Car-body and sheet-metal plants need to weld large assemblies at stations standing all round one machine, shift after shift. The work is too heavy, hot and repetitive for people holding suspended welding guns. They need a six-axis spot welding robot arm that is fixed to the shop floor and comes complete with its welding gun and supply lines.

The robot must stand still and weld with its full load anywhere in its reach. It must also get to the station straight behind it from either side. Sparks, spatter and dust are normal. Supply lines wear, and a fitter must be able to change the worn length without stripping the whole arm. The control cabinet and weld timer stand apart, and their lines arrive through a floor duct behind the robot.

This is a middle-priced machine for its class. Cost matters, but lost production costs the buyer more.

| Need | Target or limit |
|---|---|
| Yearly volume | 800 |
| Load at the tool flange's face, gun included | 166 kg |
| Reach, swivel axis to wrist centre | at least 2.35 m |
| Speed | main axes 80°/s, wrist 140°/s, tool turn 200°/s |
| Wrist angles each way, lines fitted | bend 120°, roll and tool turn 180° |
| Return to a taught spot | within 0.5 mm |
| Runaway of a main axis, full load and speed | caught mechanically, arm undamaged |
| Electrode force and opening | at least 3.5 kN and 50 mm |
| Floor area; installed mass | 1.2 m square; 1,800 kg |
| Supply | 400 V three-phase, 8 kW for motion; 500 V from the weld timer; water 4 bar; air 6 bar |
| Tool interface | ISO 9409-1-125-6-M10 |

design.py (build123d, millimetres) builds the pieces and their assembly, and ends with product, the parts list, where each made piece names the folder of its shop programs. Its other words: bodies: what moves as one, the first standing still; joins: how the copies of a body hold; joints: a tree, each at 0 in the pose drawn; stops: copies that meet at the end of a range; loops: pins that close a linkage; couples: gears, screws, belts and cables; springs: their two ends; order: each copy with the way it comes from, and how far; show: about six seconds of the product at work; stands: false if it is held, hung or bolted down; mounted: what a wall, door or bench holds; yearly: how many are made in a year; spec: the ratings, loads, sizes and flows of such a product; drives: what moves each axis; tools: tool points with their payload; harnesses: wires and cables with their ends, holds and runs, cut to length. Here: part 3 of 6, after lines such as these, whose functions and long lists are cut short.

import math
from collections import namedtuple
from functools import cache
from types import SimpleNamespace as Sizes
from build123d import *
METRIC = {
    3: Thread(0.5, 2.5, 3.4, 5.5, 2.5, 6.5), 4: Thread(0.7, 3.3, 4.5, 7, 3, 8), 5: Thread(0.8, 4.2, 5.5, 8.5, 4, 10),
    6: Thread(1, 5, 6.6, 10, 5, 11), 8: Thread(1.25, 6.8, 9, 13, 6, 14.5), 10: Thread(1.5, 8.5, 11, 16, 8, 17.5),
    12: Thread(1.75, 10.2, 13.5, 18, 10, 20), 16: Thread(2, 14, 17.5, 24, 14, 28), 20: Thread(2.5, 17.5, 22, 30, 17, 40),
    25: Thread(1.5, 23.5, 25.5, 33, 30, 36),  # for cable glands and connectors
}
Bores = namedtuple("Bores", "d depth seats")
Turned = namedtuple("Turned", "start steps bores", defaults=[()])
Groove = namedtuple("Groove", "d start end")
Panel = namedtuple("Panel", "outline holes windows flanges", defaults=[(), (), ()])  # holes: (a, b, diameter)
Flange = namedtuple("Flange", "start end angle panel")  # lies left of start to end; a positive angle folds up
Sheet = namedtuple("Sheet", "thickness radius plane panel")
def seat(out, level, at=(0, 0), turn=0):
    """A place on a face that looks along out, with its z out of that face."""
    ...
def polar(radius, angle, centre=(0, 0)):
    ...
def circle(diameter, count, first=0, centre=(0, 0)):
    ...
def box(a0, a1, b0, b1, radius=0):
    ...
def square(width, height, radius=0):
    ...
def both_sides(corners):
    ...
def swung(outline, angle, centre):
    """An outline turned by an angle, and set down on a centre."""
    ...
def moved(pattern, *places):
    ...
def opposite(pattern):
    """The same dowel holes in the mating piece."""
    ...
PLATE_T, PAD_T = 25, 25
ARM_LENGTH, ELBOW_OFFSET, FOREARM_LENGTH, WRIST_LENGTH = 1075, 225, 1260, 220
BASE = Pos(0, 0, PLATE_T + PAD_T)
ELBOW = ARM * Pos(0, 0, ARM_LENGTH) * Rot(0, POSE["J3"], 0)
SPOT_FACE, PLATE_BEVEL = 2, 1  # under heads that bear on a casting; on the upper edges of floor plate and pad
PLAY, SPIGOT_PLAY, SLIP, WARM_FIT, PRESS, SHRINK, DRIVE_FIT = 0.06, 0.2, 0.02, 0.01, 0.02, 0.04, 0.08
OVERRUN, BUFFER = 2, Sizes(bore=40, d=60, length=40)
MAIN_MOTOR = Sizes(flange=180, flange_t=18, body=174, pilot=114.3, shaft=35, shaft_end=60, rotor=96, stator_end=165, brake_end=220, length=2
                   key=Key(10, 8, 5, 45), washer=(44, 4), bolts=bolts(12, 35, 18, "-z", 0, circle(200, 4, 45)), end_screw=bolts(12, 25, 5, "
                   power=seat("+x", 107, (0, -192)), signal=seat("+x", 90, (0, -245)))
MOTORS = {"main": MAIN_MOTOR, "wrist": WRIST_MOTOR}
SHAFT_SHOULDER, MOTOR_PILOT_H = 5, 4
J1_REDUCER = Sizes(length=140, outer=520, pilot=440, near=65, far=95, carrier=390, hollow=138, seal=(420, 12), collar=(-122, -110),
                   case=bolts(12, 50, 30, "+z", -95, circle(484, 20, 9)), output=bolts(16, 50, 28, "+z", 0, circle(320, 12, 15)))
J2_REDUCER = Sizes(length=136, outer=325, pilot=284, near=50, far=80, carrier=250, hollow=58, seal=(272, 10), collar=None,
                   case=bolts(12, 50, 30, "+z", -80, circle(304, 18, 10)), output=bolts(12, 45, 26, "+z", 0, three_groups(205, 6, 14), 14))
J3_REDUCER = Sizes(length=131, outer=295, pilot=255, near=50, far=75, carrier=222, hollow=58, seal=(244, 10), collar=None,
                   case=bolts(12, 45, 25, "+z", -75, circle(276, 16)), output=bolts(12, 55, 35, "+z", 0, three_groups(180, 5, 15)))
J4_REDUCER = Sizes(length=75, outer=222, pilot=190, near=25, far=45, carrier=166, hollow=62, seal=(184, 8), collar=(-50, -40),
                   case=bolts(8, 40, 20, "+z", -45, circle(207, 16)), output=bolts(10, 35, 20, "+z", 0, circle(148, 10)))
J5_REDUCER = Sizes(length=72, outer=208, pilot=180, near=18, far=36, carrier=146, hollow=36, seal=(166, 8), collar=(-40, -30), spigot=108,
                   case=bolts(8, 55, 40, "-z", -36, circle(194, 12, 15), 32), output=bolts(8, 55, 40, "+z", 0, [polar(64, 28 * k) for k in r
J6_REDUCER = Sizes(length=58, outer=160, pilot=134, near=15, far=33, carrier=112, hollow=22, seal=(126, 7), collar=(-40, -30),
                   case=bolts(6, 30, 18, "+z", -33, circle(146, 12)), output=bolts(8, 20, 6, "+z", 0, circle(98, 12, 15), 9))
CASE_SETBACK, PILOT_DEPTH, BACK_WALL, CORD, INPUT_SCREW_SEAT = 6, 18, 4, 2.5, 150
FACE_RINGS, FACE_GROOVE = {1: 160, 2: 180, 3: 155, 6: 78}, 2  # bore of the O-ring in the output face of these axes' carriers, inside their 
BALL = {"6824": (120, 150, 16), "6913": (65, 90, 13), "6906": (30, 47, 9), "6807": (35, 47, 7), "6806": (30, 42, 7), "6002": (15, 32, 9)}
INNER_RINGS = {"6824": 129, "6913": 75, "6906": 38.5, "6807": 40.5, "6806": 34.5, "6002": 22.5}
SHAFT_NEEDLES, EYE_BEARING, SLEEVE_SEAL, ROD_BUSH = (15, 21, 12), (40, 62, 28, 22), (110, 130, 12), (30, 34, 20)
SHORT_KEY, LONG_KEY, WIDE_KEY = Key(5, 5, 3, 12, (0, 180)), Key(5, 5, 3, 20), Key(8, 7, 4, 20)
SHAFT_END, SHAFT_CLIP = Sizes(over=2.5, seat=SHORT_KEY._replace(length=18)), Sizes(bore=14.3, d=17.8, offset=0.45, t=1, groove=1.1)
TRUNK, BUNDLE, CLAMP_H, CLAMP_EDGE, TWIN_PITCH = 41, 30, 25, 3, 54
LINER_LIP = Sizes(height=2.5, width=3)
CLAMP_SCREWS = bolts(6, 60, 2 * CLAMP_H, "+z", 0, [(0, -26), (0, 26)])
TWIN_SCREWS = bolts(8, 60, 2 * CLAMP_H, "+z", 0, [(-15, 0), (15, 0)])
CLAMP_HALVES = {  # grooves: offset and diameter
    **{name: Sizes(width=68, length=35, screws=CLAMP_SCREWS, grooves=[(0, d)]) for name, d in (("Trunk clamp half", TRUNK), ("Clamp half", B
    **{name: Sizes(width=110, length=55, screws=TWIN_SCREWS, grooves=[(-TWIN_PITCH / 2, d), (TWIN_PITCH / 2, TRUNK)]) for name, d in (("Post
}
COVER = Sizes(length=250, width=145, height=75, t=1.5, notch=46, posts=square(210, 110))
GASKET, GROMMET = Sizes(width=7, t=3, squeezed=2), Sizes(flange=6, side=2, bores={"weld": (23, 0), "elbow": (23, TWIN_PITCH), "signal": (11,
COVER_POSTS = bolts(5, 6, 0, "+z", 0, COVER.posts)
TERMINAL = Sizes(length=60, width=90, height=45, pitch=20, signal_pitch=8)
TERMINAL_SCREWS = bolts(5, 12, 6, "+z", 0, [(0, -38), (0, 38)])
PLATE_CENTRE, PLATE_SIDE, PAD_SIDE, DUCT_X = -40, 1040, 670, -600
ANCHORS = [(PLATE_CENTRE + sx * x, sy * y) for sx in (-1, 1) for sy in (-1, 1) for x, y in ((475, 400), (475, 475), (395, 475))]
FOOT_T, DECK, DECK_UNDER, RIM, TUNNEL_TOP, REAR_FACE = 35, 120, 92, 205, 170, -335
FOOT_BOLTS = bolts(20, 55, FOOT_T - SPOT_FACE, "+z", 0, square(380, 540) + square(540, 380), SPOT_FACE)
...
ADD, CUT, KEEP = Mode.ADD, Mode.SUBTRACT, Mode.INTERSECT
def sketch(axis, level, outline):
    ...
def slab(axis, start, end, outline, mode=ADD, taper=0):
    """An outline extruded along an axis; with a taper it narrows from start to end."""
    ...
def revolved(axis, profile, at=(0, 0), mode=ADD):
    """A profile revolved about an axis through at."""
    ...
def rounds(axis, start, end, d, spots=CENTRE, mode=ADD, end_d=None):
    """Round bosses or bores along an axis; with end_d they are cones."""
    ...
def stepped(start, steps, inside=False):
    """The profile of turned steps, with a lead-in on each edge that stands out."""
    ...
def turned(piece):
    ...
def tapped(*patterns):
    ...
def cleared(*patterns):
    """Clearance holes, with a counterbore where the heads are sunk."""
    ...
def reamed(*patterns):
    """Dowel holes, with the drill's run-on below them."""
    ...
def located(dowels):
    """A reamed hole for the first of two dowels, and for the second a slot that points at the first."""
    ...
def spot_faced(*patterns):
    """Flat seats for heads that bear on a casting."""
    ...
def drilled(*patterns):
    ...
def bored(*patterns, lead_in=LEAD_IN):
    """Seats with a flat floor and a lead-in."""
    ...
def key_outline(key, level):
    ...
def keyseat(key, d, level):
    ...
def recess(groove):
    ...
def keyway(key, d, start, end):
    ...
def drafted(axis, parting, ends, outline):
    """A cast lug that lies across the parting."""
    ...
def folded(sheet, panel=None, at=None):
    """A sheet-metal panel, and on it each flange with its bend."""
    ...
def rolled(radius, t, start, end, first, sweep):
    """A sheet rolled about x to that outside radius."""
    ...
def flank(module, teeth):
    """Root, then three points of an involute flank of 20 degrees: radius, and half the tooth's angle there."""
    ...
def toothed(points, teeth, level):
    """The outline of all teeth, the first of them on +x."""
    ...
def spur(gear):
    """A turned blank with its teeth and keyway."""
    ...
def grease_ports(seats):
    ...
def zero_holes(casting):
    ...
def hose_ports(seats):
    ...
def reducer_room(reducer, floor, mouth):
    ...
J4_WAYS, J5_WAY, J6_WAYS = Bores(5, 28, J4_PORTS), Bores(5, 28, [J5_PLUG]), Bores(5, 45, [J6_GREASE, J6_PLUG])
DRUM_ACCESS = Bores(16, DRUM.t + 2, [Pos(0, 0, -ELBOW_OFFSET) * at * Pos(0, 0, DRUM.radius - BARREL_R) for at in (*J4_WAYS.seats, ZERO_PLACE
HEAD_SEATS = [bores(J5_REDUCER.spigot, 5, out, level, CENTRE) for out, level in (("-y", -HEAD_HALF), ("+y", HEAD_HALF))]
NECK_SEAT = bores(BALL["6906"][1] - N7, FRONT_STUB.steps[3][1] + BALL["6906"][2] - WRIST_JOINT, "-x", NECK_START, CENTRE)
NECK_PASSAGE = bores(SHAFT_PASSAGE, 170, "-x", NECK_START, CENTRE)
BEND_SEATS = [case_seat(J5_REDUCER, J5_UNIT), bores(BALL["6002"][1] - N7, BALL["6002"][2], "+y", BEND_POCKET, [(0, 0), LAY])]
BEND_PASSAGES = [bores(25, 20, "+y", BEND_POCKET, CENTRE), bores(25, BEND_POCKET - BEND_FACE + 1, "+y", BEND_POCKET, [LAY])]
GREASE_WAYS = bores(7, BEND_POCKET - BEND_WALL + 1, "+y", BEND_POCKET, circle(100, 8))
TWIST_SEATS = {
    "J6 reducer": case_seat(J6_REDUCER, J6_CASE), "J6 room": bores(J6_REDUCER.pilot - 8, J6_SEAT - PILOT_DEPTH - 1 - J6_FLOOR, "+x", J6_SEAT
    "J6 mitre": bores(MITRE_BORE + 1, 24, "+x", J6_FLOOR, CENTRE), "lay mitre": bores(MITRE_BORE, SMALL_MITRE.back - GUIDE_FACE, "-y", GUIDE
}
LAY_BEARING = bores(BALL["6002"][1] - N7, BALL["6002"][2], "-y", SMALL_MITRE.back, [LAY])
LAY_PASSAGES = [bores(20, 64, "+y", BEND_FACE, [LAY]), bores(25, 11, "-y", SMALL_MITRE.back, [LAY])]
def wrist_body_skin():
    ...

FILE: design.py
@cache
def wrist_body_room():
    with BuildPart() as room:
        rounds("y", -HEAD_HALF - 20, HEAD_HALF + 20, HEAD_ROOM)
        rounds("x", NECK_START - 20, 0, SHAFT_PASSAGE - 7)
    return room.part


def make_wrist_body():
    with BuildPart() as body:
        add(wrist_body_skin())
        add(wrist_body_room(), mode=CUT)
        drilled(NECK_PASSAGE, J5_WAY, zero_holes("wrist body"))
        bored(*HEAD_SEATS, NECK_SEAT)
        cleared(WRIST_BOLTS, moved(J5_REDUCER.output, J5_UNIT))
        spot_faced(grease_ports([J5_PLUG]))
        tapped(moved(WRIST_COVER_SCREWS, WRIST_COVER_PLACE), grease_ports(J5_WAY.seats))
        reamed(WRIST_DOWELS)
    return body.part


def bend_outline(inset=0):
    """Two circles, about the bend axis and the lay shaft, and their tangents."""
    large, small = (r - inset for r in BEND_RADII)
    touch = math.degrees(math.acos((large - small) / LAY[0]))
    front, back = touch / 2, (180 - touch) / 2
    return both_sides([(*polar(small / math.cos(math.radians(front)), front, LAY), small - 0.1), (*polar(large / math.cos(math.radians(back)), 180 - back), large - 0.1)])


@cache
def bend_housing_skin():
    with BuildPart() as skin:
        slab("y", BEND_FACE, BEND_BACK, bend_outline(), taper=1.5)
    return skin.part


@cache
def bend_housing_room():
    with BuildPart() as room:
        revolved("y", reducer_room(J5_REDUCER, BEND_WALL, BEND_FACE - 20))
        for at in ((0, 0), LAY):
            revolved("y", [(0, BEND_POCKET), (SIDE_GEAR_ROOM / 2, BEND_POCKET, 3), (SIDE_GEAR_ROOM / 2, BEND_BACK + 20), (0, BEND_BACK + 20)], at)
    return room.part


def make_bend_housing():
    with BuildPart() as housing:
        add(bend_housing_skin())
        add(bend_housing_room(), mode=CUT)
        bored(*BEND_SEATS)
        drilled(*BEND_PASSAGES, GREASE_WAYS, zero_holes("bend housing"))
        cleared(moved(J5_REDUCER.case, J5_UNIT), TWIST_BOLTS)
        tapped(SIDE_COVER_SCREWS)
        located(opposite(TWIST_DOWELS))
    return housing.part


@cache
def twist_housing_skin():
    with BuildPart() as skin:
        drafted("z", 0, (-58, 58), TWIST_BRIDGE)
        drafted("z", 0, (-46, 46), TWIST_PAD)
        slab("y", GUIDE_FACE, BEND_FACE, box(0, J6_SEAT, -100, 100), KEEP)
        revolved("x", TWIST_CUP)
        revolved("y", TWIST_BARREL, LAY)
    return skin.part


def make_twist_housing():
    with BuildPart() as housing:
        add(twist_housing_skin())
        bored(*TWIST_SEATS.values())
        bored(LAY_BEARING, lead_in=0)
        spot_faced(grease_ports([J6_PLUG]))
        drilled(*LAY_PASSAGES, J6_WAYS, zero_holes("twist housing"))
        tapped(moved(J6_REDUCER.case, J6_CASE), TWIST_BOLTS, GUIDE_SCREWS, grease_ports(J6_WAYS.seats))
        reamed(TWIST_DOWELS)
    return housing.part


# ================================================================ Gears, shafts and other turned pieces
def make_gear(gear):
    with BuildPart() as part:
        spur(gear)
    return part.part


def make_j1_wheel():
    with BuildPart() as wheel:
        spur(J1_WHEEL)
        cleared(J1_WHEEL_SCREWS)
    return wheel.part


def make_j1_pinion():
    return make_gear(J1_PINION)


def make_j4_pinion():
    return make_gear(PINIONS[0])


def make_j5_pinion():
    return make_gear(PINIONS[1])


def make_j6_pinion():
    return make_gear(PINIONS[2])


def make_j4_wheel():
    return make_gear(J4_WHEEL)


def make_j5_wheel():
    return make_gear(J5_WHEEL)


def make_j6_wheel():
    return make_gear(J6_WHEEL)


@cache
def make_side_gear():
    return make_gear(SIDE_GEAR)


def make_round(blank, keys=(), holes=None, grooves=()):
    with BuildPart() as part:
        turned(blank)
        for key in keys:
            keyseat(*key)
        for groove in grooves:
            recess(groove)
        if holes:
            cleared(holes)
    return part.part


def make_j4_shaft():
    return make_round(J4_SHAFT, KEYS["J4 shaft"])


def make_rear_stub():
    return make_round(REAR_STUB, KEYS["rear stub"])


def make_front_stub():
    return make_round(FRONT_STUB, KEYS["front stub"])


def make_cross_shaft():
    return make_round(CROSS_SHAFT, KEYS["cross shaft"], grooves=CLIP_GROOVES["cross shaft"])


def make_lay_shaft():
    return make_round(LAY_SHAFT, KEYS["cross shaft"], grooves=CLIP_GROOVES["cross shaft"])


def make_drive_tube():
    (outside, end), (rear, bore, _) = DRIVE_TUBE.steps[0], DRIVE_TUBE.bores
    with BuildPart() as tube:
        rounds("z", DRIVE_TUBE.start, end, outside)
        rounds("z", DRIVE_TUBE.start, end, bore[0], mode=CUT)
        for levels in ((DRIVE_TUBE.start, rear[1]), (bore[1], end)):
            rounds("z", *levels, TUBE_SEAT, mode=CUT)
    return tube.part


def make_inner_shaft():
    with BuildPart() as shaft:
        rounds("z", INNER_SHAFT.start, INNER_SHAFT.end, INNER_SHAFT.d)
        for key in KEYS["inner shaft"]:
            keyseat(*key)
        recess(*CLIP_GROOVES["inner shaft"])
        tapped(SHAFT_SCREW)
    return shaft.part


def make_cable_sleeve():
    return make_round(SLEEVE)


def make_sleeve_liner():
    (bore, top), (below, above) = SLEEVE_LINER.bores[0], LINER_MOUTHS
    with BuildPart() as liner:
        revolved("z", stepped(SLEEVE_LINER.start, SLEEVE_LINER.steps) + [(bore / 2, top, above), (bore / 2, SLEEVE_LINER.start, below)])
    return liner.part


def make_bearing_spacer():
    return make_round(BEARING_SPACER)


@cache
def make_guard_spacer():
    return make_ring(GUARD_SPACER.d - 2 * GUARD_SPACER.wall, GUARD_SPACER.d, GUARD_SPACER.length)


@cache
def make_guide_post():
    return make_ring(GUIDE_POST.d - 2 * GUIDE_POST.wall, GUIDE_POST.d, GUIDE_POST.length)


@cache
def make_stop_pin():
    return make_round(STOP_PIN)


def make_elbow_stop_pin():
    neck, foot, r = BUFFER.bore / 2, ELBOW_PIN.steps[1][1], ELBOW_PIN_BLEND
    with BuildPart() as pin:
        turned(ELBOW_PIN)
        fillet([e for e in pin.edges().filter_by(GeomType.CIRCLE) if math.isclose(e.radius, neck) and math.isclose(e.arc_center.Z, foot)], r)
        tapped(PULLING_THREAD)
    return pin.part


def make_wrist_cover():
    return make_round(WRIST_COVER, holes=WRIST_COVER_SCREWS)


def make_tool_flange():
    with BuildPart() as flange:
        turned(TOOL_FLANGE)
        bored(TOOL_RECESS, FLANGE_SEAT)
        cleared(FLANGE_BOLTS)
        tapped(FLANGE_THREADS)
        drilled(zero_holes("tool flange"))
        reamed(FLANGE_DOWEL)
    return flange.part


# ================================================================ Balancer
def make_crank_pin():
    with BuildPart() as pin:
        turned(CRANK_PIN)
        revolved("z", CRANK_CONE + [(CRANK_PIN.steps[2][0], z) for _, z in reversed(CRANK_CONE)], mode=CUT)
        tapped(CRANK_BOLT, DRAW_BOLTS)
    return pin.part


def make_pivot_pin():
    return make_round(PIVOT_PIN, holes=PIN_SCREWS)


def make_can_eye():
    with BuildPart() as eye:
        slab("x", -EYE.t / 2, EYE.t / 2, CAN_EYE)
        bored(EYE_SEAT)
    return eye.part


def make_spring_guide():
    return make_ring(SPRING_GUIDE.d - 2 * SPRING_GUIDE.wall, SPRING_GUIDE.d, SPRING_GUIDE.length)


def make_balancer_eye():
    with BuildPart() as eye:
        slab("x", -EYE.t / 2, EYE.t / 2, EYE_OUTLINE)
        bored(EYE_SEAT)
        tapped(EYE_BOLT)
    return eye.part


def make_balancer_tube():
    with BuildPart() as tube:
        rounds("z", CAN.start, CAN.end, CAN.d)
        rounds("z", CAN.start, CAN.end, CAN.d - 2 * CAN.wall, mode=CUT)
    return tube.part


def make_top_cap():
    return make_round(TOP_CAP)


def make_bottom_cap():
    with BuildPart() as cap:
        turned(BOTTOM_CAP)
        drilled(CAN_VENT)
    return cap.part


def make_piston():
    (_, face), (hub, _) = PISTON.steps
    with BuildPart() as piston:
        turned(PISTON)
        fillet([e for e in piston.edges().filter_by(GeomType.CIRCLE) if math.isclose(e.radius, hub / 2) and math.isclose(e.arc_center.Z, face)], PISTON_BLEND)
        revolved("z", box(PISTON_GROOVE.d / 2, CAN.d / 2, PISTON_GROOVE.start, PISTON_GROOVE.end), mode=CUT)
    return piston.part


def make_balancer_rod():
    with BuildPart() as rod:
        rounds("z", 0, ROD_LENGTH, ROD_BUSH[0])
        for side in (-1, 1):
            slab("x", side * ROD_FLATS.across / 2, side * ROD_BUSH[0], box(-ROD_BUSH[0], ROD_BUSH[0], ROD_FLATS.start, ROD_FLATS.end), CUT)
        tapped(ROD_THREADS)
    return rod.part


def coiled(size):
    with BuildPart() as spring:
        rounds("z", 0, SPRING_FITTED, size.outer)
        rounds("z", 0, SPRING_FITTED, size.outer - 2 * size.wire, mode=CUT)
    return spring.part


def make_outer_spring():
    return coiled(OUTER_SPRING)


def make_inner_spring():
    return coiled(INNER_SPRING)


# ================================================================ Blocks and clamps
@cache
def clamp_half(name):
    clamp = CLAMP_HALVES[name]
    edge = clamp.width / 2
    with BuildPart() as half:
        slab("x", -clamp.length / 2, clamp.length / 2, [(-edge, 0, CLAMP_EDGE), (edge, 0, CLAMP_EDGE), (edge, CLAMP_H), (-edge, CLAMP_H)])
        for offset, d in clamp.grooves:
            rounds("x", -clamp.length, clamp.length, d, [(offset, CLAMP_H)], CUT)
        cleared(clamp.screws)
    return half.part


def make_trunk_clamp_half():
    return clamp_half("Trunk clamp half")


def make_clamp_half():
    return clamp_half("Clamp half")


def make_post_clamp_half():
    return clamp_half("Post clamp half")


def make_twin_clamp_half():
    return clamp_half("Twin clamp half")


def make_clamp_riser():
    with BuildPart() as riser:
        slab("z", -RISER.height, 0, square(RISER.length, RISER.width))
        cleared(moved(RISER_SCREWS, ARM_CLAMPS[0].inverse()))
    return riser.part


def make_stop_housing():
    with BuildPart() as housing:
        for front, height in ((STOP.front, STOP.height), (STOP.post, STOP.top)):
            slab("z", 0, height, box(STOP.back, front, -STOP.length / 2, STOP.length / 2))
        slab("z", STOP.bed, STOP.top, box(STOP.wall, STOP.front + 20, -STOP.gap / 2, STOP.gap / 2), CUT)
        rounds("z", STOP.bed, STOP.top, STOP_RELIEFS.d, [tuple(at.position) for at in STOP_RELIEFS.seats], CUT)
        cleared(STOP_BOLTS, STOP_ROD_HOLE)
        tapped(STOP_ROD_THREAD)
    return housing.part


def make_stop_slider():
    with BuildPart() as slider:
        slab("y", -STOP.slider / 2, STOP.slider / 2, STOP_SLIDER)
        reamed(SLIDER_BORE)
    return slider.part


@cache
def make_crush_cup():
    with BuildPart() as cup:
        turned(CUP_BLANK)
        rounds("z", CRUSH_CUP.floor, CRUSH_CUP.length, CRUSH_CUP.bore, mode=CUT)
        rounds("z", 0, CRUSH_CUP.floor, METRIC[CUP_BOLTS.size].clear, mode=CUT)
    return cup.part


def make_stop_ear():
    with BuildPart() as ear:
        slab("y", *EAR.y, EAR_OUTLINE)
        cleared(EAR_BOLTS)
        drilled(EAR_EYE)
    return ear.part


def make_coupling_block():
    with BuildPart() as block:
        slab("z", *COUPLING.z, box(*COUPLING.x, *COUPLING.y))
        drilled(COUPLING_WAYS)
        tapped(hose_ports(COUPLING_PORTS), COUPLING_SCREWS, FEED_THREAD)
    return block.part


def make_manifold():
    with BuildPart() as manifold:
        slab("z", FOOT_T, MANIFOLD.top, box(*MANIFOLD.x, *MANIFOLD.y))
        drilled(MANIFOLD_WAYS, FLOW_WAY)
        tapped(hose_ports([*MANIFOLD_PORTS, FLOW_PORT]))
        cleared(MANIFOLD_BOLTS)
    return manifold.part


# ================================================================ Plates and sheet metal
Blank = namedtuple("Blank", "sheet taps reams", defaults=[(), ()])


def seen(plane, pattern, d=None):
    """The clearance holes of a bolt pattern, on a panel that lies in plane."""
    spots = [(plane.inverse() * at).position for at in pattern.seats]
    return [(round(p.X, 3), round(p.Y, 3), d or METRIC[pattern.size].clear) for p in spots]


def plate(t, out, level, outline, *patterns, holes=(), windows=()):
    plane = seat(out, level)
    return Sheet(t, t, plane, Panel(outline, [*holes, *(h for p in patterns for h in seen(plane, p))], windows))


def leg(start, end, angle, length, holes=(), flanges=(), radius=0):
    """A flange of plain, square shape."""
    width = math.dist(start, end)
    return Flange(start, end, angle, Panel([(0, 0), (width, 0), (width, length, radius), (0, length, radius)], holes, (), flanges))


def tray(size, holes=(), notched=(), hatch=False, wider=0):
    """A box cover: a top with four walls folded down until their corners close, counted from +x; some have a cable notch, or the hatch."""
    edge = 2 * size.t + 0.3
    x, y, wall = size.length / 2 - edge, size.width / 2 - edge, size.height - size.t - GASKET.squeezed
    corners = [(x, y), (x, -y), (-x, -y), (-x, y)]
    walls, ear = [], size.t - 0.05
    for k, (a, b) in enumerate(zip(corners, corners[1:] + corners[:1])):
        width, notch = math.dist(a, b), []
        if k in notched:
            half, floor, radius = (size.notch + wider) / 2, wall + GASKET.squeezed - CLAMP_H - size.notch / 2, size.notch / 2 - 1
            notch = [(y + half, wall), (y + half, floor, radius), (y - half, floor, radius), (y - half, wall)]
        walls.append(Flange(a, b, -90, Panel([(0, 0), (width, 0), (width + ear, ear), (width + ear, wall), *notch, (-ear, wall), (-ear, ear)])))
    if hatch:
        nuts = [(at.position.X, at.position.Z, CLINCH_NUT.shank) for at in HATCH_SCREWS.seats]
        nuts, window = ([(x - a, size.height - size.t - z, d) for a, z, d in items] for items in (nuts, HATCH.window))
        walls[1] = walls[1]._replace(panel=walls[1].panel._replace(holes=nuts, windows=[window]))
    return Sheet(size.t, size.t, Pos(0, 0, size.height), Panel(corners[::-1], [(*at[:2], 5.5) for at in size.posts] + list(holes), (), walls))


def swivel_guard():
    height, plane = GUARD.high - GUARD.low, seat("+x", GUARD.x)
    (angle, length), (bend, tail) = GUARD.legs
    wings = [leg(a, b, -angle, length, flanges=[leg((0, length), (height, length), -bend, tail, radius=15)])
             for a, b in (((GUARD.half, GUARD.high), (GUARD.half, GUARD.low)), ((-GUARD.half, GUARD.low), (-GUARD.half, GUARD.high)))]
    low = GUARD.hoses - GUARD.low
    wings[1] = wings[1]._replace(panel=Panel([(0, 0), (height, 0), (height, length), (low, length), (low, 70, 15), (0, 70, 10)], (), (),
                                             [leg((low, length), (height, length), -bend, tail, radius=10)]))
    wings[0] = wings[0]._replace(panel=Panel([(0, 0), (height, 0), (height, 70, 10), (0, 70, 10)]))
    return Sheet(GUARD.t, 6, plane, Panel(box(-GUARD.half, GUARD.half, GUARD.low, GUARD.high), seen(plane, GUARD_BOLTS), (), wings))


def service_bracket():
    plane, radius = seat("-y", WELD_BOX.position.Y + BRACKET_T), 12
    low = FOOT_T + BRACKET_T + radius
    reach = SERVICE_SCREWS.seats[0].position.Y - plane.position.Y - radius
    foot = leg((SERVICE_FOOT[1], low), (SERVICE_FOOT[0], low), -90, reach + 12, [(SERVICE_FOOT[1] - at.position.X, reach, 9) for at in SERVICE_SCREWS.seats], radius=5)
    outline = [(SERVICE_FOOT[0], low), (SERVICE_FOOT[1], low), *SERVICE_WALL]
    return Sheet(BRACKET_T, radius, plane, Panel(outline, (), (), [foot]))


def cable_post():
    radius, plane, (y0, y1) = 12, seat("+z", PLATEAU), POST.y
    start, rise = POST.x + POST.t + radius, POST.top - PLATEAU - 2 * (POST.t + radius)
    upright = leg((start, y0), (start, y1), 90, rise, flanges=[leg((0, rise), (y1 - y0, rise), 90, POST.head, radius=6)])
    return Sheet(POST.t, radius, plane, Panel([(start, y0), (start + POST.foot, y0, 6), (start + POST.foot, y1, 6), (start, y1)], seen(plane, POST_SCREWS), (), [upright]))


def elbow_shelf():
    radius, plane = 12, seat("+z", ELBOW_TOP)
    edge, (x0, x1) = SHELF.side - SHELF.t - radius, SHELF.apron
    apron = leg((x0, edge), (x1, edge), -90, SHELF.drop, radius=25)
    upstand = leg(*((x, SHELF_OUTLINE[1][1]) for x in SHELF.upstand), 90, SHELF.rise, radius=6)
    outline = [(x1 - 6, 0, 5), (x1 - 6, 60), (x1, 100), (x1, edge), (x0, edge), (x0, edge - 10, 4), (x0 - 10, edge - 10, 4), (x0 - 10, edge), *SHELF_OUTLINE]
    return Sheet(SHELF.t, radius, plane, Panel(outline, seen(plane, SHELF_SCREWS) + seen(plane, COUPLING_SCREWS), (), [upstand, apron]))


def hose_hood():
    plane, (x0, x1), (y0, y1), (start, drop) = seat("+z", DRUM_CLAMP.position.Z + 2 * CLAMP_H), HOOD.x, HOOD.y, HOOD.skirt
    outline = [(x0 + 2, y0, 5), (x1 - 2, y0, 5), (x1 - 2, start), (x1, start), (x1, y1), (x0, y1), (x0, start), (x0 + 2, start)]
    skirts = [leg((x1, y1), (x1, start), -90, drop, radius=8), leg((x0, start), (x0, y1), -90, drop, radius=8)]
    return Sheet(HOOD.t, HOOD.t, plane, Panel(outline, seen(plane, HOOD_SCREWS), (), skirts))


def forearm_shield(size, pattern):
    plane, (x0, x1), (y0, y1) = seat("+z", size.level), size.x, size.y
    side = leg((x0, y1), (x1, y1), -90, size.drop, radius=10)
    return Sheet(size.t, 4, plane, Panel([(x0, y0, 8), (x1, y0, 8), (x1, y1), (x0, y1)], seen(plane, pattern), (), [side]))

def guide_bar():
    first, last = (Vector(at.position.X, at.position.Z) for at in GUIDE_BOLTS.seats)
    along = (last - first).normalized()
    across = Vector(-along.Y, along.X) * GUIDE_BAR.width / 2
    corners = [first - along * GUIDE_BAR.over - across, last + along * GUIDE_BAR.over - across, last + along * GUIDE_BAR.over + across, first - along * GUIDE_BAR.over + across]
    return plate(GUIDE_BAR.t, "-y", GUIDE_FACE - GUIDE_PLATE_T - GUIDE_POST.length, [(c.X, c.Y, 8) for c in corners], GUIDE_BOLTS)


SOCKETS = [Pos(*at, CONNECTOR_BOX.height + CONNECTOR_BOX.t) for at in SOCKET.spots]
BOXES = [BASE * WELD_BOX, ELBOW * ELBOW_BOX, ELBOW * SIGNAL_BOX]
TERMINAL_PLACES = [Pos(-10, 0, 0), Pos(15, -18, 0), Pos(-10, 0, 0)]  # in the elbow box the incoming cores pass beside the block, and turn back to its rear side
TERMINALS = [at * place for at, place in zip(BOXES, TERMINAL_PLACES)]
BOX_TAPS = [[pattern._replace(length=BRACKET_T, grip=0) for pattern in (COVER_POSTS, moved(TERMINAL_SCREWS, place))] for place in TERMINAL_PLACES]
BLANKS = {
    "floor plate": Blank(plate(PLATE_T, "+z", 0, box(PLATE_CENTRE - PLATE_SIDE / 2, PLATE_CENTRE + PLATE_SIDE / 2, -PLATE_SIDE / 2, PLATE_SIDE / 2, 8), holes=[(*at, 24) for at in ANCHORS])),
    "mounting pad": Blank(plate(PAD_T, "+z", -PAD_T, square(PAD_SIDE, PAD_SIDE, 8)), [FOOT_BOLTS], [opposite(FOOT_DOWELS._replace(depth=PAD_T))]),
    "service cover": Blank(plate(SERVICE_COVER_T, "+x", FRONT_FACE, SERVICE_COVER, GUARD_BOLTS)),
    "swivel guard": Blank(swivel_guard()),
    "back plate": Blank(plate(BACK_PLATE_T, "+x", REAR_FACE - BACK_PLATE_T, BACK_PLATE, BACK_PLATE_SCREWS, windows=[REAR_WINDOW]),
                        [moved(CONNECTOR_POSTS, CONNECTOR_PLACE), moved(BOARD_POSTS, BOARD_PLACE)]),
    "connector box": Blank(tray(CONNECTOR_BOX, [(*at, SOCKET.barrel + 1) for at in SOCKET.spots] + seen(Pos(), moved(SOCKET_SCREWS, *SOCKETS)), hatch=True)),
    "battery hatch": Blank(plate(CONNECTOR_BOX.t, "-y", HATCH.level, HATCH.outline, HATCH_SCREWS)),
    "box cover": Blank(tray(COVER, notched=[0], wider=TWIN_PITCH)),
    "signal box cover": Blank(tray(COVER, SPARE_ENTRIES, [0])),
    "weld box cover": Blank(tray(COVER, notched=[0, 2])),
    "service bracket": Blank(service_bracket(), [*(moved(p, WELD_BOX) for p in BOX_TAPS[0]), moved(CLAMP_SCREWS, SERVICE_CLAMP, FEED_CLAMP)]),
    "cable post": Blank(cable_post(), [moved(TWIN_SCREWS, POST_CLAMP)]),
    "lead tray": Blank(plate(TRAY_T, "+z", PLATEAU, LEAD_TRAY, TRAY_SCREWS)),
    "loop plate": Blank(plate(LOOP_PLATE_T, "-y", BRACKET_FACE + LOOP_PLATE_T, LOOP_PLATE, LOOP_PLATE_SCREWS), [moved(TWIN_SCREWS, LOOP_CLAMP)]),
    "loop guard": Blank(plate(LOOP_GUARD_T, "-y", PIVOT_FACE + LOOP_GUARD_T, LOOP_GUARD, RISER_SCREWS)),
    "elbow shelf": Blank(elbow_shelf(), [*(moved(p, ELBOW_BOX) for p in BOX_TAPS[1]), moved(CLAMP_SCREWS, *ELBOW_CLAMPS[:2]), moved(TWIN_SCREWS, ELBOW_CLAMPS[2])]),
    "signal plate": Blank(plate(BRACKET_T, "-y", J3_MOTOR_FACE, SIGNAL_PLATE, SIGNAL_PLATE_SCREWS), [moved(p, SIGNAL_BOX) for p in BOX_TAPS[2]]),
    "hose hood": Blank(hose_hood()),
    "forearm shield": Blank(forearm_shield(SHIELD, SHIELD_SCREWS)),
    "nose shield": Blank(forearm_shield(NOSE_SHIELD, NOSE_SCREWS)),
    "spatter guard": Blank(plate(SPATTER_T, "+x", SADDLE.x[1], SPATTER_GUARD, SPATTER_SCREWS)),
    "side cover": Blank(plate(SIDE_COVER_T, "-y", BEND_BACK + SIDE_COVER_T, bend_outline(2), SIDE_COVER_SCREWS), [grease_ports([J5_GREASE])]),
    "guide plate": Blank(plate(GUIDE_PLATE_T, "-y", GUIDE_FACE, GUIDE_PLATE, GUIDE_SCREWS), [GUIDE_BOLTS]),
    "guide bar": Blank(guide_bar()),
    "gun cheek": Blank(plate(CHEEK_T, "-y", 0, CHEEK, holes=CHEEK_HOLES + [(*at, 11) for spots in CHEEK_SPOTS.values() for at in spots] + [(*at, 13.5) for at in ARM_TIES]),
                       [moved(CLAMP_SCREWS, Pos(0, GUN_HALF, 0) * GUN_CLAMP)]),
}


@cache
def make_sheet(name):
    blank = BLANKS[name]
    with BuildPart() as part:
        folded(blank.sheet)
        tapped(*blank.taps)
        reamed(*blank.reams)
    return part.part


def make_bevelled(name):
    with BuildPart() as part:
        add(make_sheet(name))
        chamfer(part.faces().sort_by(Axis.Z)[-1].outer_wire().edges(), PLATE_BEVEL)
    return part.part


def make_floor_plate():
    return make_bevelled("floor plate")


def make_mounting_pad():
    return make_bevelled("mounting pad")


def make_service_cover():
    return make_sheet("service cover")


def make_swivel_guard():
    return make_sheet("swivel guard")


def make_back_plate():
    return make_sheet("back plate")


def make_connector_box():
    return make_sheet("connector box")


def make_battery_hatch():
    return make_sheet("battery hatch")


def make_box_cover():
    return make_sheet("box cover")


def make_signal_box_cover():
    return make_sheet("signal box cover")


def make_weld_box_cover():
    return make_sheet("weld box cover")


def make_service_bracket():
    return make_sheet("service bracket")


def make_cable_post():
    return make_sheet("cable post")


def make_lead_tray():
    return make_sheet("lead tray")


def make_loop_plate():
    return make_sheet("loop plate")


def make_loop_guard():
    return make_sheet("loop guard")


def make_elbow_shelf():
    return make_sheet("elbow shelf")


def make_signal_plate():
    return make_sheet("signal plate")


def make_hose_hood():
    return make_sheet("hose hood")


def make_forearm_shield():
    return make_sheet("forearm shield")


def make_nose_shield():
    return make_sheet("nose shield")


def make_spatter_guard():
    return make_sheet("spatter guard")


def make_side_cover():
    return make_sheet("side cover")


def make_guide_plate():
    return make_sheet("guide plate")


def make_guide_bar():
    return make_sheet("guide bar")


def make_gun_cheek():
    return make_sheet("gun cheek")


def dog_rail_face():
    with BuildSketch() as face:
        SlotArc(Edge.make_circle(RAIL.radius, Plane.XY, RAIL.start, RAIL.end), RAIL.width)
    return face.face()


def make_dog_rail():
    face = dog_rail_face()
    with BuildPart() as rail:
        extrude(face, RAIL.t, dir=(0, 0, 1))
        cleared(RAIL_HOLES)
    return rail.part


def make_hose_drum():
    with BuildPart() as drum:
        rolled(DRUM.radius, DRUM.t, DRUM.start, DRUM.end, DRUM.first, DRUM.sweep)
        start, end, first, last = DRUM.notch
        revolve(sketch("z", 0, box(start, end, DRUM.radius - 10, DRUM.radius + 10)).rotate(Axis.X, first), Axis.X, last - first, mode=CUT)
        cleared(moved(DRUM_SCREWS, Pos(0, 0, -ELBOW_OFFSET)))
        drilled(DRUM_ACCESS)
    return drum.part


def make_drum_band():
    with BuildPart() as band:
        rolled(DRUM.radius + BAND.t, BAND.t, BAND.start, BAND.end, DRUM.first, DRUM.sweep)
    return band.part


def make_drum_shell():
    with BuildPart() as shell:
        rolled(DRUM.radius, DRUM.t, SHELL.start, SHELL.end, SHELL.first, SHELL.sweep)
        cleared(SHELL_SCREWS)
        drilled(SHELL_ACCESS)
    return shell.part


@cache
def make_guide_shell():
    s = GUIDE_SHELL
    with BuildPart() as shell:
        rolled(s.radius, s.t, 0, s.length, s.first, s.sweep)
    return shell.part


def make_battery_board():
    with BuildPart() as board:
        slab("z", 0, BOARD.t, square(BOARD.length, BOARD.width))
        rounds("z", 0, BOARD.t, 3.2, BOARD.holes, CUT)
        rounds("z", 0, BOARD.t, 2.6, BOARD.pegs, CUT)
    return board.part


# ================================================================ Gun
def make_gun_adapter():
    with BuildPart() as adapter:
        turned(GUN_ADAPTER)
        cleared(TOOL_BOLTS, RAM_BOLTS)
        reamed(opposite(TOOL_DOWEL))
    return adapter.part


def make_gun_yoke():
    with BuildPart() as yoke:
        slab("z", *YOKE.z, box(*YOKE.x, -GUN_HALF, GUN_HALF))
        cleared(YOKE_BOLTS)
        tapped(CHEEK_BOLTS["yoke"])
    return yoke.part


def make_cylinder_saddle():
    with BuildPart() as saddle:
        slab("z", *SADDLE.z, box(*SADDLE.x, -GUN_HALF, GUN_HALF))
        bored(SADDLE_BORE)
        cleared(CYLINDER_BOLTS)
        tapped(CHEEK_BOLTS["saddle"], SPATTER_SCREWS)
    return saddle.part


def make_gun_arm():
    with BuildPart() as arm:
        slab("y", -GUN_ARM_T / 2, GUN_ARM_T / 2, GUN_ARM)
        cleared(LUG_BOLTS)
        bored(ARM_SPOT, lead_in=0)
        drilled(ARM_TIE_HOLES, *ARM_WAYS)
        tapped(hose_ports(ARM_PORTS), SHANK_SEATS[1], TUBE_FEET[1])
    return arm.part


@cache
def make_insulator():
    return make_round(INSULATOR)


def make_electrode_holder():
    with BuildPart() as holder:
        slab("z", *HOLDER.z, box(SHUNT.x[1], SHUNT.x[1] + HOLDER.side, -HOLDER.side / 2, HOLDER.side / 2))
        cleared(HOLDER_BOLTS)
        drilled(*HOLDER_WAYS)
        tapped(hose_ports(HOLDER_PORTS), SHANK_SEATS[0], ROD_STUD, TUBE_FEET[0])
    return holder.part


# ================================================================ Bought parts
@cache
def make_cap_screw(size, length):
    thread = METRIC[size]
    with BuildPart() as screw:
        r, head = size / 2, thread.head / 2
        revolved("z", [(0, -length), (r - 0.5, -length), (r, 0.5 - length), (r, 0), (head, 0), (head, 0.9 * size), (head - 0.1 * size, size), (0, size)])
        slab("z", 0.45 * size, size, hexagon(thread.key), CUT)
    return screw.part


def hexagon(flats):
    return circle(flats / math.cos(math.radians(30)), 6)


@cache
def make_ring(bore, outside, width):
    with BuildPart() as ring:
        rounds("z", 0, width, outside)
        rounds("z", 0, width, bore, mode=CUT)
    return ring.part


@cache
def make_nut(size, flats, height):
    with BuildPart() as nut:
        slab("z", 0, height, hexagon(flats))
        rounds("z", 0, height, size, mode=CUT)
    return nut.part


@cache
def make_clinch_nut():
    n = CLINCH_NUT
    with BuildPart() as nut:
        rounds("z", 0, n.height, n.body)
        rounds("z", -n.sunk, 0, n.shank)
        rounds("z", -n.sunk, n.height, HATCH_SCREWS.size, mode=CUT)
    return nut.part


@cache
def make_stop_buffer():
    return make_round(STOP_BUFFER)


def make_circlip():
    lugs = both_sides([polar(41.5, 24)])
    with BuildPart() as clip:
        rounds("z", 0, CIRCLIP.t, J4_GROOVE.d - PLAY)
        rounds("z", 0, CIRCLIP.t, CIRCLIP.bore, [(CIRCLIP.offset, 0)], CUT)
        slab("z", 0, CIRCLIP.t, box(0, J4_GROOVE.d, -16, 16), CUT)
        rounds("z", 0, CIRCLIP.t, 8, lugs)
        rounds("z", 0, CIRCLIP.t, 3.5, lugs, CUT)
    return clip.part


@cache
def make_grommet(box_name):
    """A split grommet that fills a cover's notch; its lips, which close round each core, are drawn as one bore a bundle"""
    bore, pitch = GROMMET.bores[box_name]

    def arch(over):
        r = COVER.notch / 2 + over
        half = r + pitch / 2
        return [(-half, GASKET.squeezed), (half, GASKET.squeezed), (half, CLAMP_H + r, r - 1), (-half, CLAMP_H + r, r - 1)]

    outer = COVER.length / 2 - 0.3
    ends = (outer - COVER.t - GROMMET.side, outer + GROMMET.side)
    with BuildPart() as grommet:
        slab("x", *ends, arch(GROMMET.flange))
        slab("x", outer - COVER.t, outer, arch(GROMMET.flange + 1), CUT)
        slab("x", *ends, arch(0))
        rounds("x", *ends, bore, [(y, CLAMP_H) for y in {-pitch / 2, pitch / 2}], CUT)
    return grommet.part


@cache
def make_gasket(length, width):
    with BuildPart() as gasket:
        slab("z", 0, GASKET.t, square(length, width, 2))
        slab("z", 0, GASKET.t, square(length - 2 * GASKET.width, width - 2 * GASKET.width), CUT)
    return gasket.part


@cache
def make_liner(groove, bore, length):
    neck, end, flange = length / 2, length / 2 + LINER_LIP.width, groove / 2 + LINER_LIP.height
    with BuildPart() as liner:
        revolved("z", both_sides([(groove / 2, neck), (flange, neck), (flange, end), (bore / 2, end, 4)]))
    return liner.part


@cache
def make_blind_plug():
    return make_round(BLIND_PLUG)


@cache
def make_pin(d, length):
    return make_round(Turned(0, [(d, length)]))


@cache
def make_stud(size, length):
    return make_round(Turned(-length, [(size, 0)]))


@cache
def make_spacer(size, height):
    with BuildPart() as spacer:
        slab("z", 0, height, hexagon(METRIC[size].head))
        rounds("z", -6, 0, size)
        rounds("z", height - min(height - 3, 14), height, size, mode=CUT)
    return spacer.part


@cache
def make_key(key):
    with BuildPart() as part:
        slab("x", 0, key.height, key_outline(key, 0))
    return part.part


@cache
def make_short_key():
    """Its square end lies at z = 0, level with the gear's face."""
    half = SHORT_KEY.width / 2
    with BuildPart() as key:
        slab("x", 0, SHORT_KEY.height, [(half, 0), (-half, 0), *key_outline(SHORT_KEY, -SHORT_KEY.length / 2)[:2]])
    return key.part


@cache
def make_shaft_clip():
    c, lugs = SHAFT_CLIP, both_sides([polar(9, 18)])
    with BuildPart() as clip:
        rounds("z", 0, c.t, c.d, [(-c.offset, 0)])
        rounds("z", 0, c.t, 3.6, lugs)
        rounds("z", 0, c.t, c.bore, mode=CUT)
        slab("z", 0, c.t, box(0, c.d, -0.8, 0.8), CUT)
        rounds("z", 0, c.t, 1.7, lugs, CUT)
    return clip.part


@cache
def make_o_ring(bore):
    with BuildPart() as ring:
        Torus((bore + CORD) / 2, CORD / 2)
    return ring.part


def o_ring_bore(reducer):
    return reducer.pilot - 1.6 * CORD


@cache
def make_lip_seal(bore, outside, width):
    r, rim = bore / 2, outside / 2
    with BuildPart() as seal:
        revolved("z", [(rim, 0), (rim, width), (r + 1, width), (r + 1, 3), (r, 1.5), (r + 1, 0.5), (r + 2.5, 0.5), (r + 2.5, width - 2), (rim - 1.5, width - 2), (rim - 1.5, 0)])
    return seal.part


@cache
def make_bearing_ring(name, outer):
    """The balls are drawn as one ridge on the inner ring"""
    bore, outside, width = BALL[name]
    wall, gap = (outside - bore) / 2, PLAY / 2 * outer
    land, track, own = INNER_RINGS[name] / 2 + gap, bore / 2 + 0.75 * wall + gap, outside / 2 if outer else bore / 2
    with BuildPart() as ring:
        ridge = [(land, 0.3 * width - gap), (track, 0.3 * width - gap), (track, 0.7 * width + gap), (land, 0.7 * width + gap)]
        revolved("z", [(own, 0), (land, 0), *ridge, (land, width), (own, width)])
    return ring.part


@cache
def make_eye_bearing():
    """Its ball and its race are drawn as one"""
    bore, outside, ball, race = EYE_BEARING
    return make_round(Turned(-ball / 2, [(46, -race / 2), (outside, race / 2), (46, ball / 2)], [(bore + 0.04, ball / 2)]))


def octagon(side, across_corners):
    half, cut = side / 2, across_corners / math.sqrt(2) - side / 2
    return both_sides([(half, cut, 3), (cut, half, 3), (-cut, half, 3), (-half, cut, 3)])


def socket_on(place, d, length):
    add(Solid.make_cylinder(d / 2, length, Plane(place).offset(-length)))


@cache
def make_motor(size):
    """Flange, frame and stator."""
    m = MOTORS[size]
    corners = 2 * m.bolts.seats[0].position.length
    with BuildPart() as motor:
        slab("z", -m.flange_t, 0, octagon(m.flange, corners + 2.6 * m.bolts.size))
        slab("z", -m.stator_end, -m.flange_t, octagon(m.body, corners - 2 * m.bolts.size))
        rounds("z", 0, MOTOR_PILOT_H, m.pilot - PLAY)
        rounds("z", -m.stator_end, MOTOR_PILOT_H, m.shaft + 6 + PLAY, mode=CUT)
        rounds("z", 20 - m.stator_end, -30, m.rotor + 1.5, mode=CUT)
        cleared(m.bolts)
    return motor.part


@cache
def make_rotor(size):
    m = MOTORS[size]
    with BuildPart() as rotor:
        turned(Turned(15 - m.length, [(12, -m.brake_end + 2), (m.shaft + 6, 20.1 - m.stator_end), (m.rotor, -30.1), (m.shaft + 6, SHAFT_SHOULDER), (m.shaft, m.shaft_end)]))
        slab("x", m.shaft / 2 - m.key.depth, m.shaft / 2 - m.key.depth + m.key.height, key_outline(m.key, m.shaft_end - 3 - m.key.length / 2))
        tapped(m.end_screw)
    return rotor.part


@cache
def make_brake(size):
    m = MOTORS[size]
    with BuildPart() as brake:
        slab("z", -m.brake_end, -m.stator_end, square(m.body - 6, m.body - 6, 0.42 * m.body))
        rounds("z", -m.brake_end, -m.stator_end, m.shaft + 8, mode=CUT)
        slab("x", m.body / 2 - 10, m.body / 2 + (6 if size == "main" else 32), box(-16, 16, 8 - m.brake_end, 40 - m.brake_end, 4))
        socket_on(m.power, 23, 24)
    return brake.part


@cache
def make_encoder(size):
    m = MOTORS[size]
    with BuildPart() as encoder:
        slab("z", -m.length, -m.brake_end, square(m.cap, m.cap, 0.25 * m.cap))
        fillet(encoder.edges().group_by(Axis.Z)[0], 6)
        rounds("z", 12 - m.length, -m.brake_end, 14, mode=CUT)
        socket_on(m.signal, 17, 22)
        if size == "wrist":
            slab("x", 25, 88, box(24, 44, 10 - m.length, 32 - m.length, 4))
    return encoder.part


def disc_room(reducer, gap=0):
    """Where the cycloid discs lie, between the two main bearings."""
    return -0.68 * reducer.length - gap, -0.32 * reducer.length + gap, (reducer.carrier + reducer.pilot) / 2 - 4 + 8 * gap


def o_ring_level(reducer):
    return -reducer.far - 9


def make_reducer_case(reducer):
    r, groove, end = reducer, o_ring_level(reducer), 2 - reducer.length
    with BuildPart() as case:
        turned(Turned(end, [(r.pilot - 12, -r.far - PILOT_DEPTH), (r.pilot - PLAY, -r.far), (r.outer, -r.near), (r.pilot - 1, -CASE_SETBACK)],
                      [(r.carrier + PLAY, -CASE_SETBACK - r.seal[1]), (r.seal[0], -CASE_SETBACK)]))
        rounds("z", *disc_room(r, PLAY), mode=CUT)
        revolved("z", box(o_ring_bore(r) / 2, r.pilot / 2 + 1, groove - 0.68 * CORD, groove + 0.68 * CORD), mode=CUT)
        if r is J5_REDUCER:  # its case turns, and is shut behind the carrier
            revolved("z", box(r.hollow / 2 + 0.5, r.pilot / 2 - 8, -r.length, BACK_WALL - r.length))
        (tapped if r is J5_REDUCER else cleared)(r.case)
    return case.part


def make_reducer_carrier(reducer):
    with BuildPart() as carrier:
        turned(Turned(-reducer.length, [(reducer.carrier - PRESS, 0)], [(reducer.hollow, 0)]))
        revolved("z", box(reducer.carrier / 2 - 5, disc_room(reducer)[2] / 2, *disc_room(reducer)[:2]))
        if reducer.collar:
            rounds("z", reducer.collar[0] - PLAY, reducer.collar[1] + PLAY, reducer.hollow + 9, mode=CUT)
        if reducer is J5_REDUCER:
            turned(Turned(-1, [(reducer.spigot - PLAY, 4)], [(60, 4)]))
            rounds("z", -3, 0, 60, mode=CUT)
            rounds("z", -reducer.length, BACK_WALL + 1 - reducer.length, reducer.pilot, mode=CUT)
        if reducer in (J2_REDUCER, J3_REDUCER, J6_REDUCER):
            rounds("z", -3, 0, reducer.hollow + 2)
        if bore := FACE_RINGS.get(REDUCERS.index(reducer) + 1):
            revolved("z", box(bore / 2 - 0.18 * CORD, bore / 2 + 1.18 * CORD, -FACE_GROOVE, 1), mode=CUT)
        tapped(reducer.output)
    return carrier.part


def input_collar(reducer):
    """The input gear's own bearing in the carrier."""
    revolved("z", box(reducer.hollow / 2 - 3, reducer.hollow / 2 + 4, *reducer.collar))


def make_j1_input_gear():
    wheel = DECK - J1_WHEEL_LEVEL
    with BuildPart() as gear:
        turned(Turned(DECK - GEAR_CEILING - BALL["6824"][2], [(120, wheel), (174, wheel + 18), (J1_REDUCER.hollow - PLAY, -100)], [(113, -100)]))
        input_collar(J1_REDUCER)
        tapped(J1_WHEEL_TAPS)
    return gear.part


@cache
def make_motor_input_gear():
    """Sits on the shaft of the J2 or J3 motor."""
    m = MAIN_MOTOR
    with BuildPart() as gear:
        turned(Turned(SHAFT_SHOULDER, [(55, 75), (30, 125), (38, INPUT_SCREW_SEAT)], [(m.shaft, m.shaft_end + 1), (13, INPUT_SCREW_SEAT)]))
        keyway(m.key, m.shaft, 0, m.shaft_end)
    return gear.part


def make_j4_input_gear():
    start, end = J4_SHAFT.steps[1][1] - J4_OUTPUT, J4_SHAFT.steps[2][1] + 0.5 - J4_OUTPUT
    with BuildPart() as gear:
        turned(Turned(start + 0.5, [(84, -J4_REDUCER.length - 1), (J4_REDUCER.hollow - PLAY, -20)], [(65, end), (45, -20)]))
        input_collar(J4_REDUCER)
        keyway(WIDE_KEY, 65, start, end)
    return gear.part


def make_j5_input_gear():
    back, front = HEAD_HALF - LARGE_MITRE.back, HEAD_HALF - LARGE_MITRE.front
    with BuildPart() as gear:
        turned(Turned(-J5_REDUCER.length, [(J5_REDUCER.hollow - PLAY, back), (LARGE_MITRE.bore + WARM_FIT, front)], [(17, front - SHAFT_NEEDLES[2]), (SHAFT_NEEDLES[1], front)]))
        input_collar(J5_REDUCER)
        slab("x", 13, 18, key_outline(WIDE_KEY, (back + front) / 2))
    return gear.part


def make_j6_input_gear():
    apex = LAY[0] - J6_CASE.position.X
    face = apex + SMALL_MITRE.front
    with BuildPart() as gear:
        turned(Turned(face - SHAFT_END.over, [(SMALL_MITRE.bore + WARM_FIT, apex + SMALL_MITRE.back), (J6_REDUCER.hollow - PLAY, -8)]))
        input_collar(J6_REDUCER)
        slab("z", face, face + SHORT_KEY.length, square(19, SHORT_KEY.width))
        recess(Groove(SHAFT_CLIP.bore, face - SHAFT_CLIP.groove, face))
    return gear.part

@cache
def make_mitre(size):
    """A straight mitre gear, the apex of its cones at the origin."""
    g = {"large": LARGE_MITRE, "small": SMALL_MITRE}[size]
    pitch, slant = g.module * g.teeth / 2, math.sqrt(0.5)
    cone = pitch / slant
    toe = 1 - g.face / cone

    def heel(height):
        return pitch + height * slant, pitch - height * slant

    def section(level):
        spur_flank = [(heel(r - cone), r * half) for r, half in flank(g.module, g.teeth / slant)]
        return toothed([(r * level / z, arc / r) for (r, z), arc in spur_flank], g.teeth, level)

    tip, root = heel(1.2 * g.module), heel(-1.7 * g.module)
    inner, ease = (toe * 2 * pitch - g.front, g.front), (g.hub - g.nose) / 2
    with BuildPart() as gear:
        revolved("z", [(g.bore / 2, g.front), inner, (toe * tip[0], toe * tip[1]), tip, root, (g.hub / 2, root[1]), (g.hub / 2, g.back - ease), (g.nose / 2, g.back), (g.bore / 2, g.back)])
        add(Solid.make_loft([section(10), section(g.back + 1)], ruled=True), mode=KEEP)
        keyway(g.key, g.bore, 0, g.back)
    return gear.part


@cache
def make_grease_nipple():
    with BuildPart() as nipple:
        revolved("z", [(0, -6), (3, -6), (3, 4), (2.2, 7), (3.2, 9), (2, 11), (0, 11)])
        slab("z", 0, 3.5, hexagon(8))
    return nipple.part


@cache
def make_flush_plug():
    with BuildPart() as plug:
        turned(Turned(-TURRET_PLUGS.length, [(TURRET_PLUGS.size, 0)]))
        slab("z", -3, 0, hexagon(3), CUT)
    return plug.part


@cache
def make_hose_nipple():
    n = NIPPLE
    with BuildPart() as nipple:
        turned(Turned(-n.screwed, [(n.thread, 1), (15, n.length)]))
        slab("z", 0, n.collar, hexagon(n.hexagon))
        rounds("z", -n.screwed, n.length, n.bore, mode=CUT)
    return nipple.part


def make_feed_through():
    f, thread = FEED_THROUGH, FEED_THREAD
    with BuildPart() as body:
        turned(Turned(-thread.length - f.length, [(f.nose, -thread.length), (thread.size, 1), (f.nose, f.length)]))
        slab("z", 0, f.collar, hexagon(METRIC[thread.size].key))
    return body.part


def make_drain_fitting():
    with BuildPart() as fitting:
        turned(DRAIN_FITTING)
        slab("z", 0, NIPPLE.collar, hexagon(24))
        rounds("z", DRAIN_FITTING.start, 0, NIPPLE.bore, mode=CUT)
        slab("z", NIPPLE.collar, DRAIN_FITTING.steps[-1][1], hexagon(6), CUT)
    return fitting.part


def make_flow_switch():
    with BuildPart() as switch:
        turned(FLOW_SWITCH)
        slab("z", 0, NIPPLE.collar, hexagon(19))
    return switch.part


@cache
def make_panel_socket():
    s = SOCKET
    with BuildPart() as socket:
        slab("z", 0, s.flange_t, square(s.flange, s.flange, 3))
        turned(Turned(-s.back, [(s.barrel, 1), (s.nose, s.front)]))
        rounds("z", s.front - 15, s.front, s.barrel - 1, mode=CUT)
        rounds("z", 0, s.flange_t, s.hole, [tuple(at.position) for at in SOCKET_SCREWS.seats], CUT)
    return socket.part


@cache
def make_cabinet_plug():
    """Coupling ring, backshell and cable clamp."""
    with BuildPart() as plug:
        turned(CABINET_PLUG)
        rounds("z", CABINET_PLUG.start, SOCKET.front, SOCKET.nose, mode=CUT)
    return plug.part


@cache
def make_terminal_block(poles, pitch):
    t = TERMINAL
    with BuildPart() as block:
        slab("z", 0, TERMINAL_SCREWS.grip, square(t.length, t.width, 3))
        slab("z", 0, t.height, square(t.length, poles * pitch + 2))
        rounds("z", t.height - 8, t.height, pitch / 2, [(x, (k - (poles - 1) / 2) * pitch) for x in (-16, 16) for k in range(poles)], CUT)
        cleared(TERMINAL_SCREWS)
    return block.part


def make_zone_switch():
    with BuildPart() as switch:
        slab("z", 0, SWITCH_SCREWS.grip, square(62, 76, 5))
        slab("z", SWITCH_SCREWS.grip, 29, box(-14, 14, -30, 38, 4))
        rounds("y", 38, ARM_PAD - RAIL.t - SWITCH_PLACE.position.Y - SWITCH_GAP, 18, [(0, 24)])
        socket_on(SWITCH_SOCKET, 12, 13)
        cleared(SWITCH_SCREWS)
    return switch.part


def make_equaliser():
    """Its ball spline is drawn as one key"""
    e, steps = EQUALISER, EQUALISER_RAM.steps
    with BuildPart() as body:
        turned(Turned(e.start, [(e.d, YOKE.z[0])]))
        slab("x", 40, 56, box(-20, 20, 100, 130, 4))
        for (_, start), (d, end) in zip(steps, steps[1:]):
            rounds("z", start, end + e.stroke, d + PLAY, mode=CUT)
        slab("z", steps[3][1], steps[4][1] + e.stroke, box(-35, 0, -5 - PLAY / 2, 5 + PLAY / 2), CUT)
        for port in e.ports:
            socket_on(port, 12, 13)
        tapped(YOKE_BOLTS)
    return body.part


def make_equaliser_ram():
    with BuildPart() as ram:
        turned(EQUALISER_RAM)
        slab("z", EQUALISER_RAM.steps[3][1], EQUALISER_RAM.steps[4][1], box(-34, 0, -5, 5))
        tapped(RAM_BOLTS)
    return ram.part


def make_transformer():
    t = TRANSFORMER
    with BuildPart() as transformer:
        slab("z", *t.z, box(*t.x, -GUN_HALF, GUN_HALF, 6))
        slab("z", t.z[1], t.lug_end, box(-93, -33, GUN_ARM_T / 2, GUN_ARM_T / 2 + 16))
        slab("z", t.z[1], t.lug_end, box(SHUNT.x[0] - 16, SHUNT.x[0], -SHUNT.width / 2, SHUNT.width / 2))
        slab("x", -150, t.x[0], box(-40, 40, 376, 422, 6))
        slab("z", TRANSFORMER_SOCKET.position.Z, 380, swung(square(43, 73, 4), 0, tuple(TRANSFORMER_SOCKET.position)))
        socket_on(THERMOSTAT_SOCKET, 8, 11)
        tapped(CHEEK_BOLTS["transformer"], LUG_BOLTS, SHUNT_BOLTS, hose_ports(TRANSFORMER_PORTS))
        drilled(Bores(NIPPLE.bore, 32, TRANSFORMER_PORTS))
        rounds("y", t.ports[0][0], t.ports[1][0], NIPPLE.bore - 1, [(t.x[0] + 27, t.ports[0][1])], CUT)
    return transformer.part


def make_gun_cylinder():
    c, axis = CYLINDER, [(ELECTRODE_X, 0)]
    with BuildPart() as cylinder:
        for start, end, side in ((c.start, c.start + 35, c.side), (c.start, SADDLE.z[0], c.side - 4), (SADDLE.z[0] - 35, SADDLE.z[0], c.side)):
            slab("z", start, end, box(ELECTRODE_X - side / 2, ELECTRODE_X + side / 2, -side / 2, side / 2, 8 if side == c.side else 25))
        rounds("z", c.piston[0], c.piston[1] + c.stroke, c.bore, axis, CUT)
        rounds("z", c.piston[1], SADDLE.z[0], c.rod + PLAY, axis, CUT)
        rounds("z", c.piston[0], c.piston[1] + c.stroke, 10, [(ELECTRODE_X + 33, 0)])
        slab("y", -50, -58, swung(square(16, 50, 3), 0, (ELECTRODE_X, OPEN_SOCKET.position.Z + 15)))
        socket_on(OPEN_SOCKET, 8, 11)
        tapped(CYLINDER_BOLTS, VALVE_SCREWS)
    return cylinder.part


def make_gun_piston():
    c, axis = CYLINDER, [(ELECTRODE_X, 0)]
    with BuildPart() as piston:
        rounds("z", *c.piston, c.bore - PLAY, axis)
        rounds("z", c.piston[1], HOLDER.z[0] - ROD_NUT.room, c.rod, axis)
        rounds("z", HOLDER.z[0] - ROD_NUT.room, HOLDER.z[0] + ROD_STUD.length, ROD_STUD.size, axis)
        rounds("z", *c.piston, 10 + PLAY, [(ELECTRODE_X + 33, 0)], CUT)
    return piston.part


def make_gun_valve():
    with BuildPart() as valve:
        slab("z", CYLINDER.start - VALVE_SCREWS.grip, CYLINDER.start, box(ELECTRODE_X - 22, ELECTRODE_X + 22, -48, 48, 3))
        slab("z", VALVE_SOCKET.position.Z - 20, CYLINDER.start - 1, box(ELECTRODE_X - 18, ELECTRODE_X + 18, -20, 20, 5))
        socket_on(VALVE_SOCKET, 12, 13)
        cleared(VALVE_SCREWS)
        tapped(hose_ports([VALVE_PORT]), REGULATOR_SCREWS)
    return valve.part


def make_regulator():
    with BuildPart() as regulator:
        slab("z", *REGULATOR.z, box(ELECTRODE_X - 22, ELECTRODE_X + 22, *REGULATOR.y, 3))
        for place in (REGULATOR_SOCKET, *REGULATOR_OUTLETS):
            socket_on(place, 12, 14)
        cleared(REGULATOR_SCREWS)
    return regulator.part
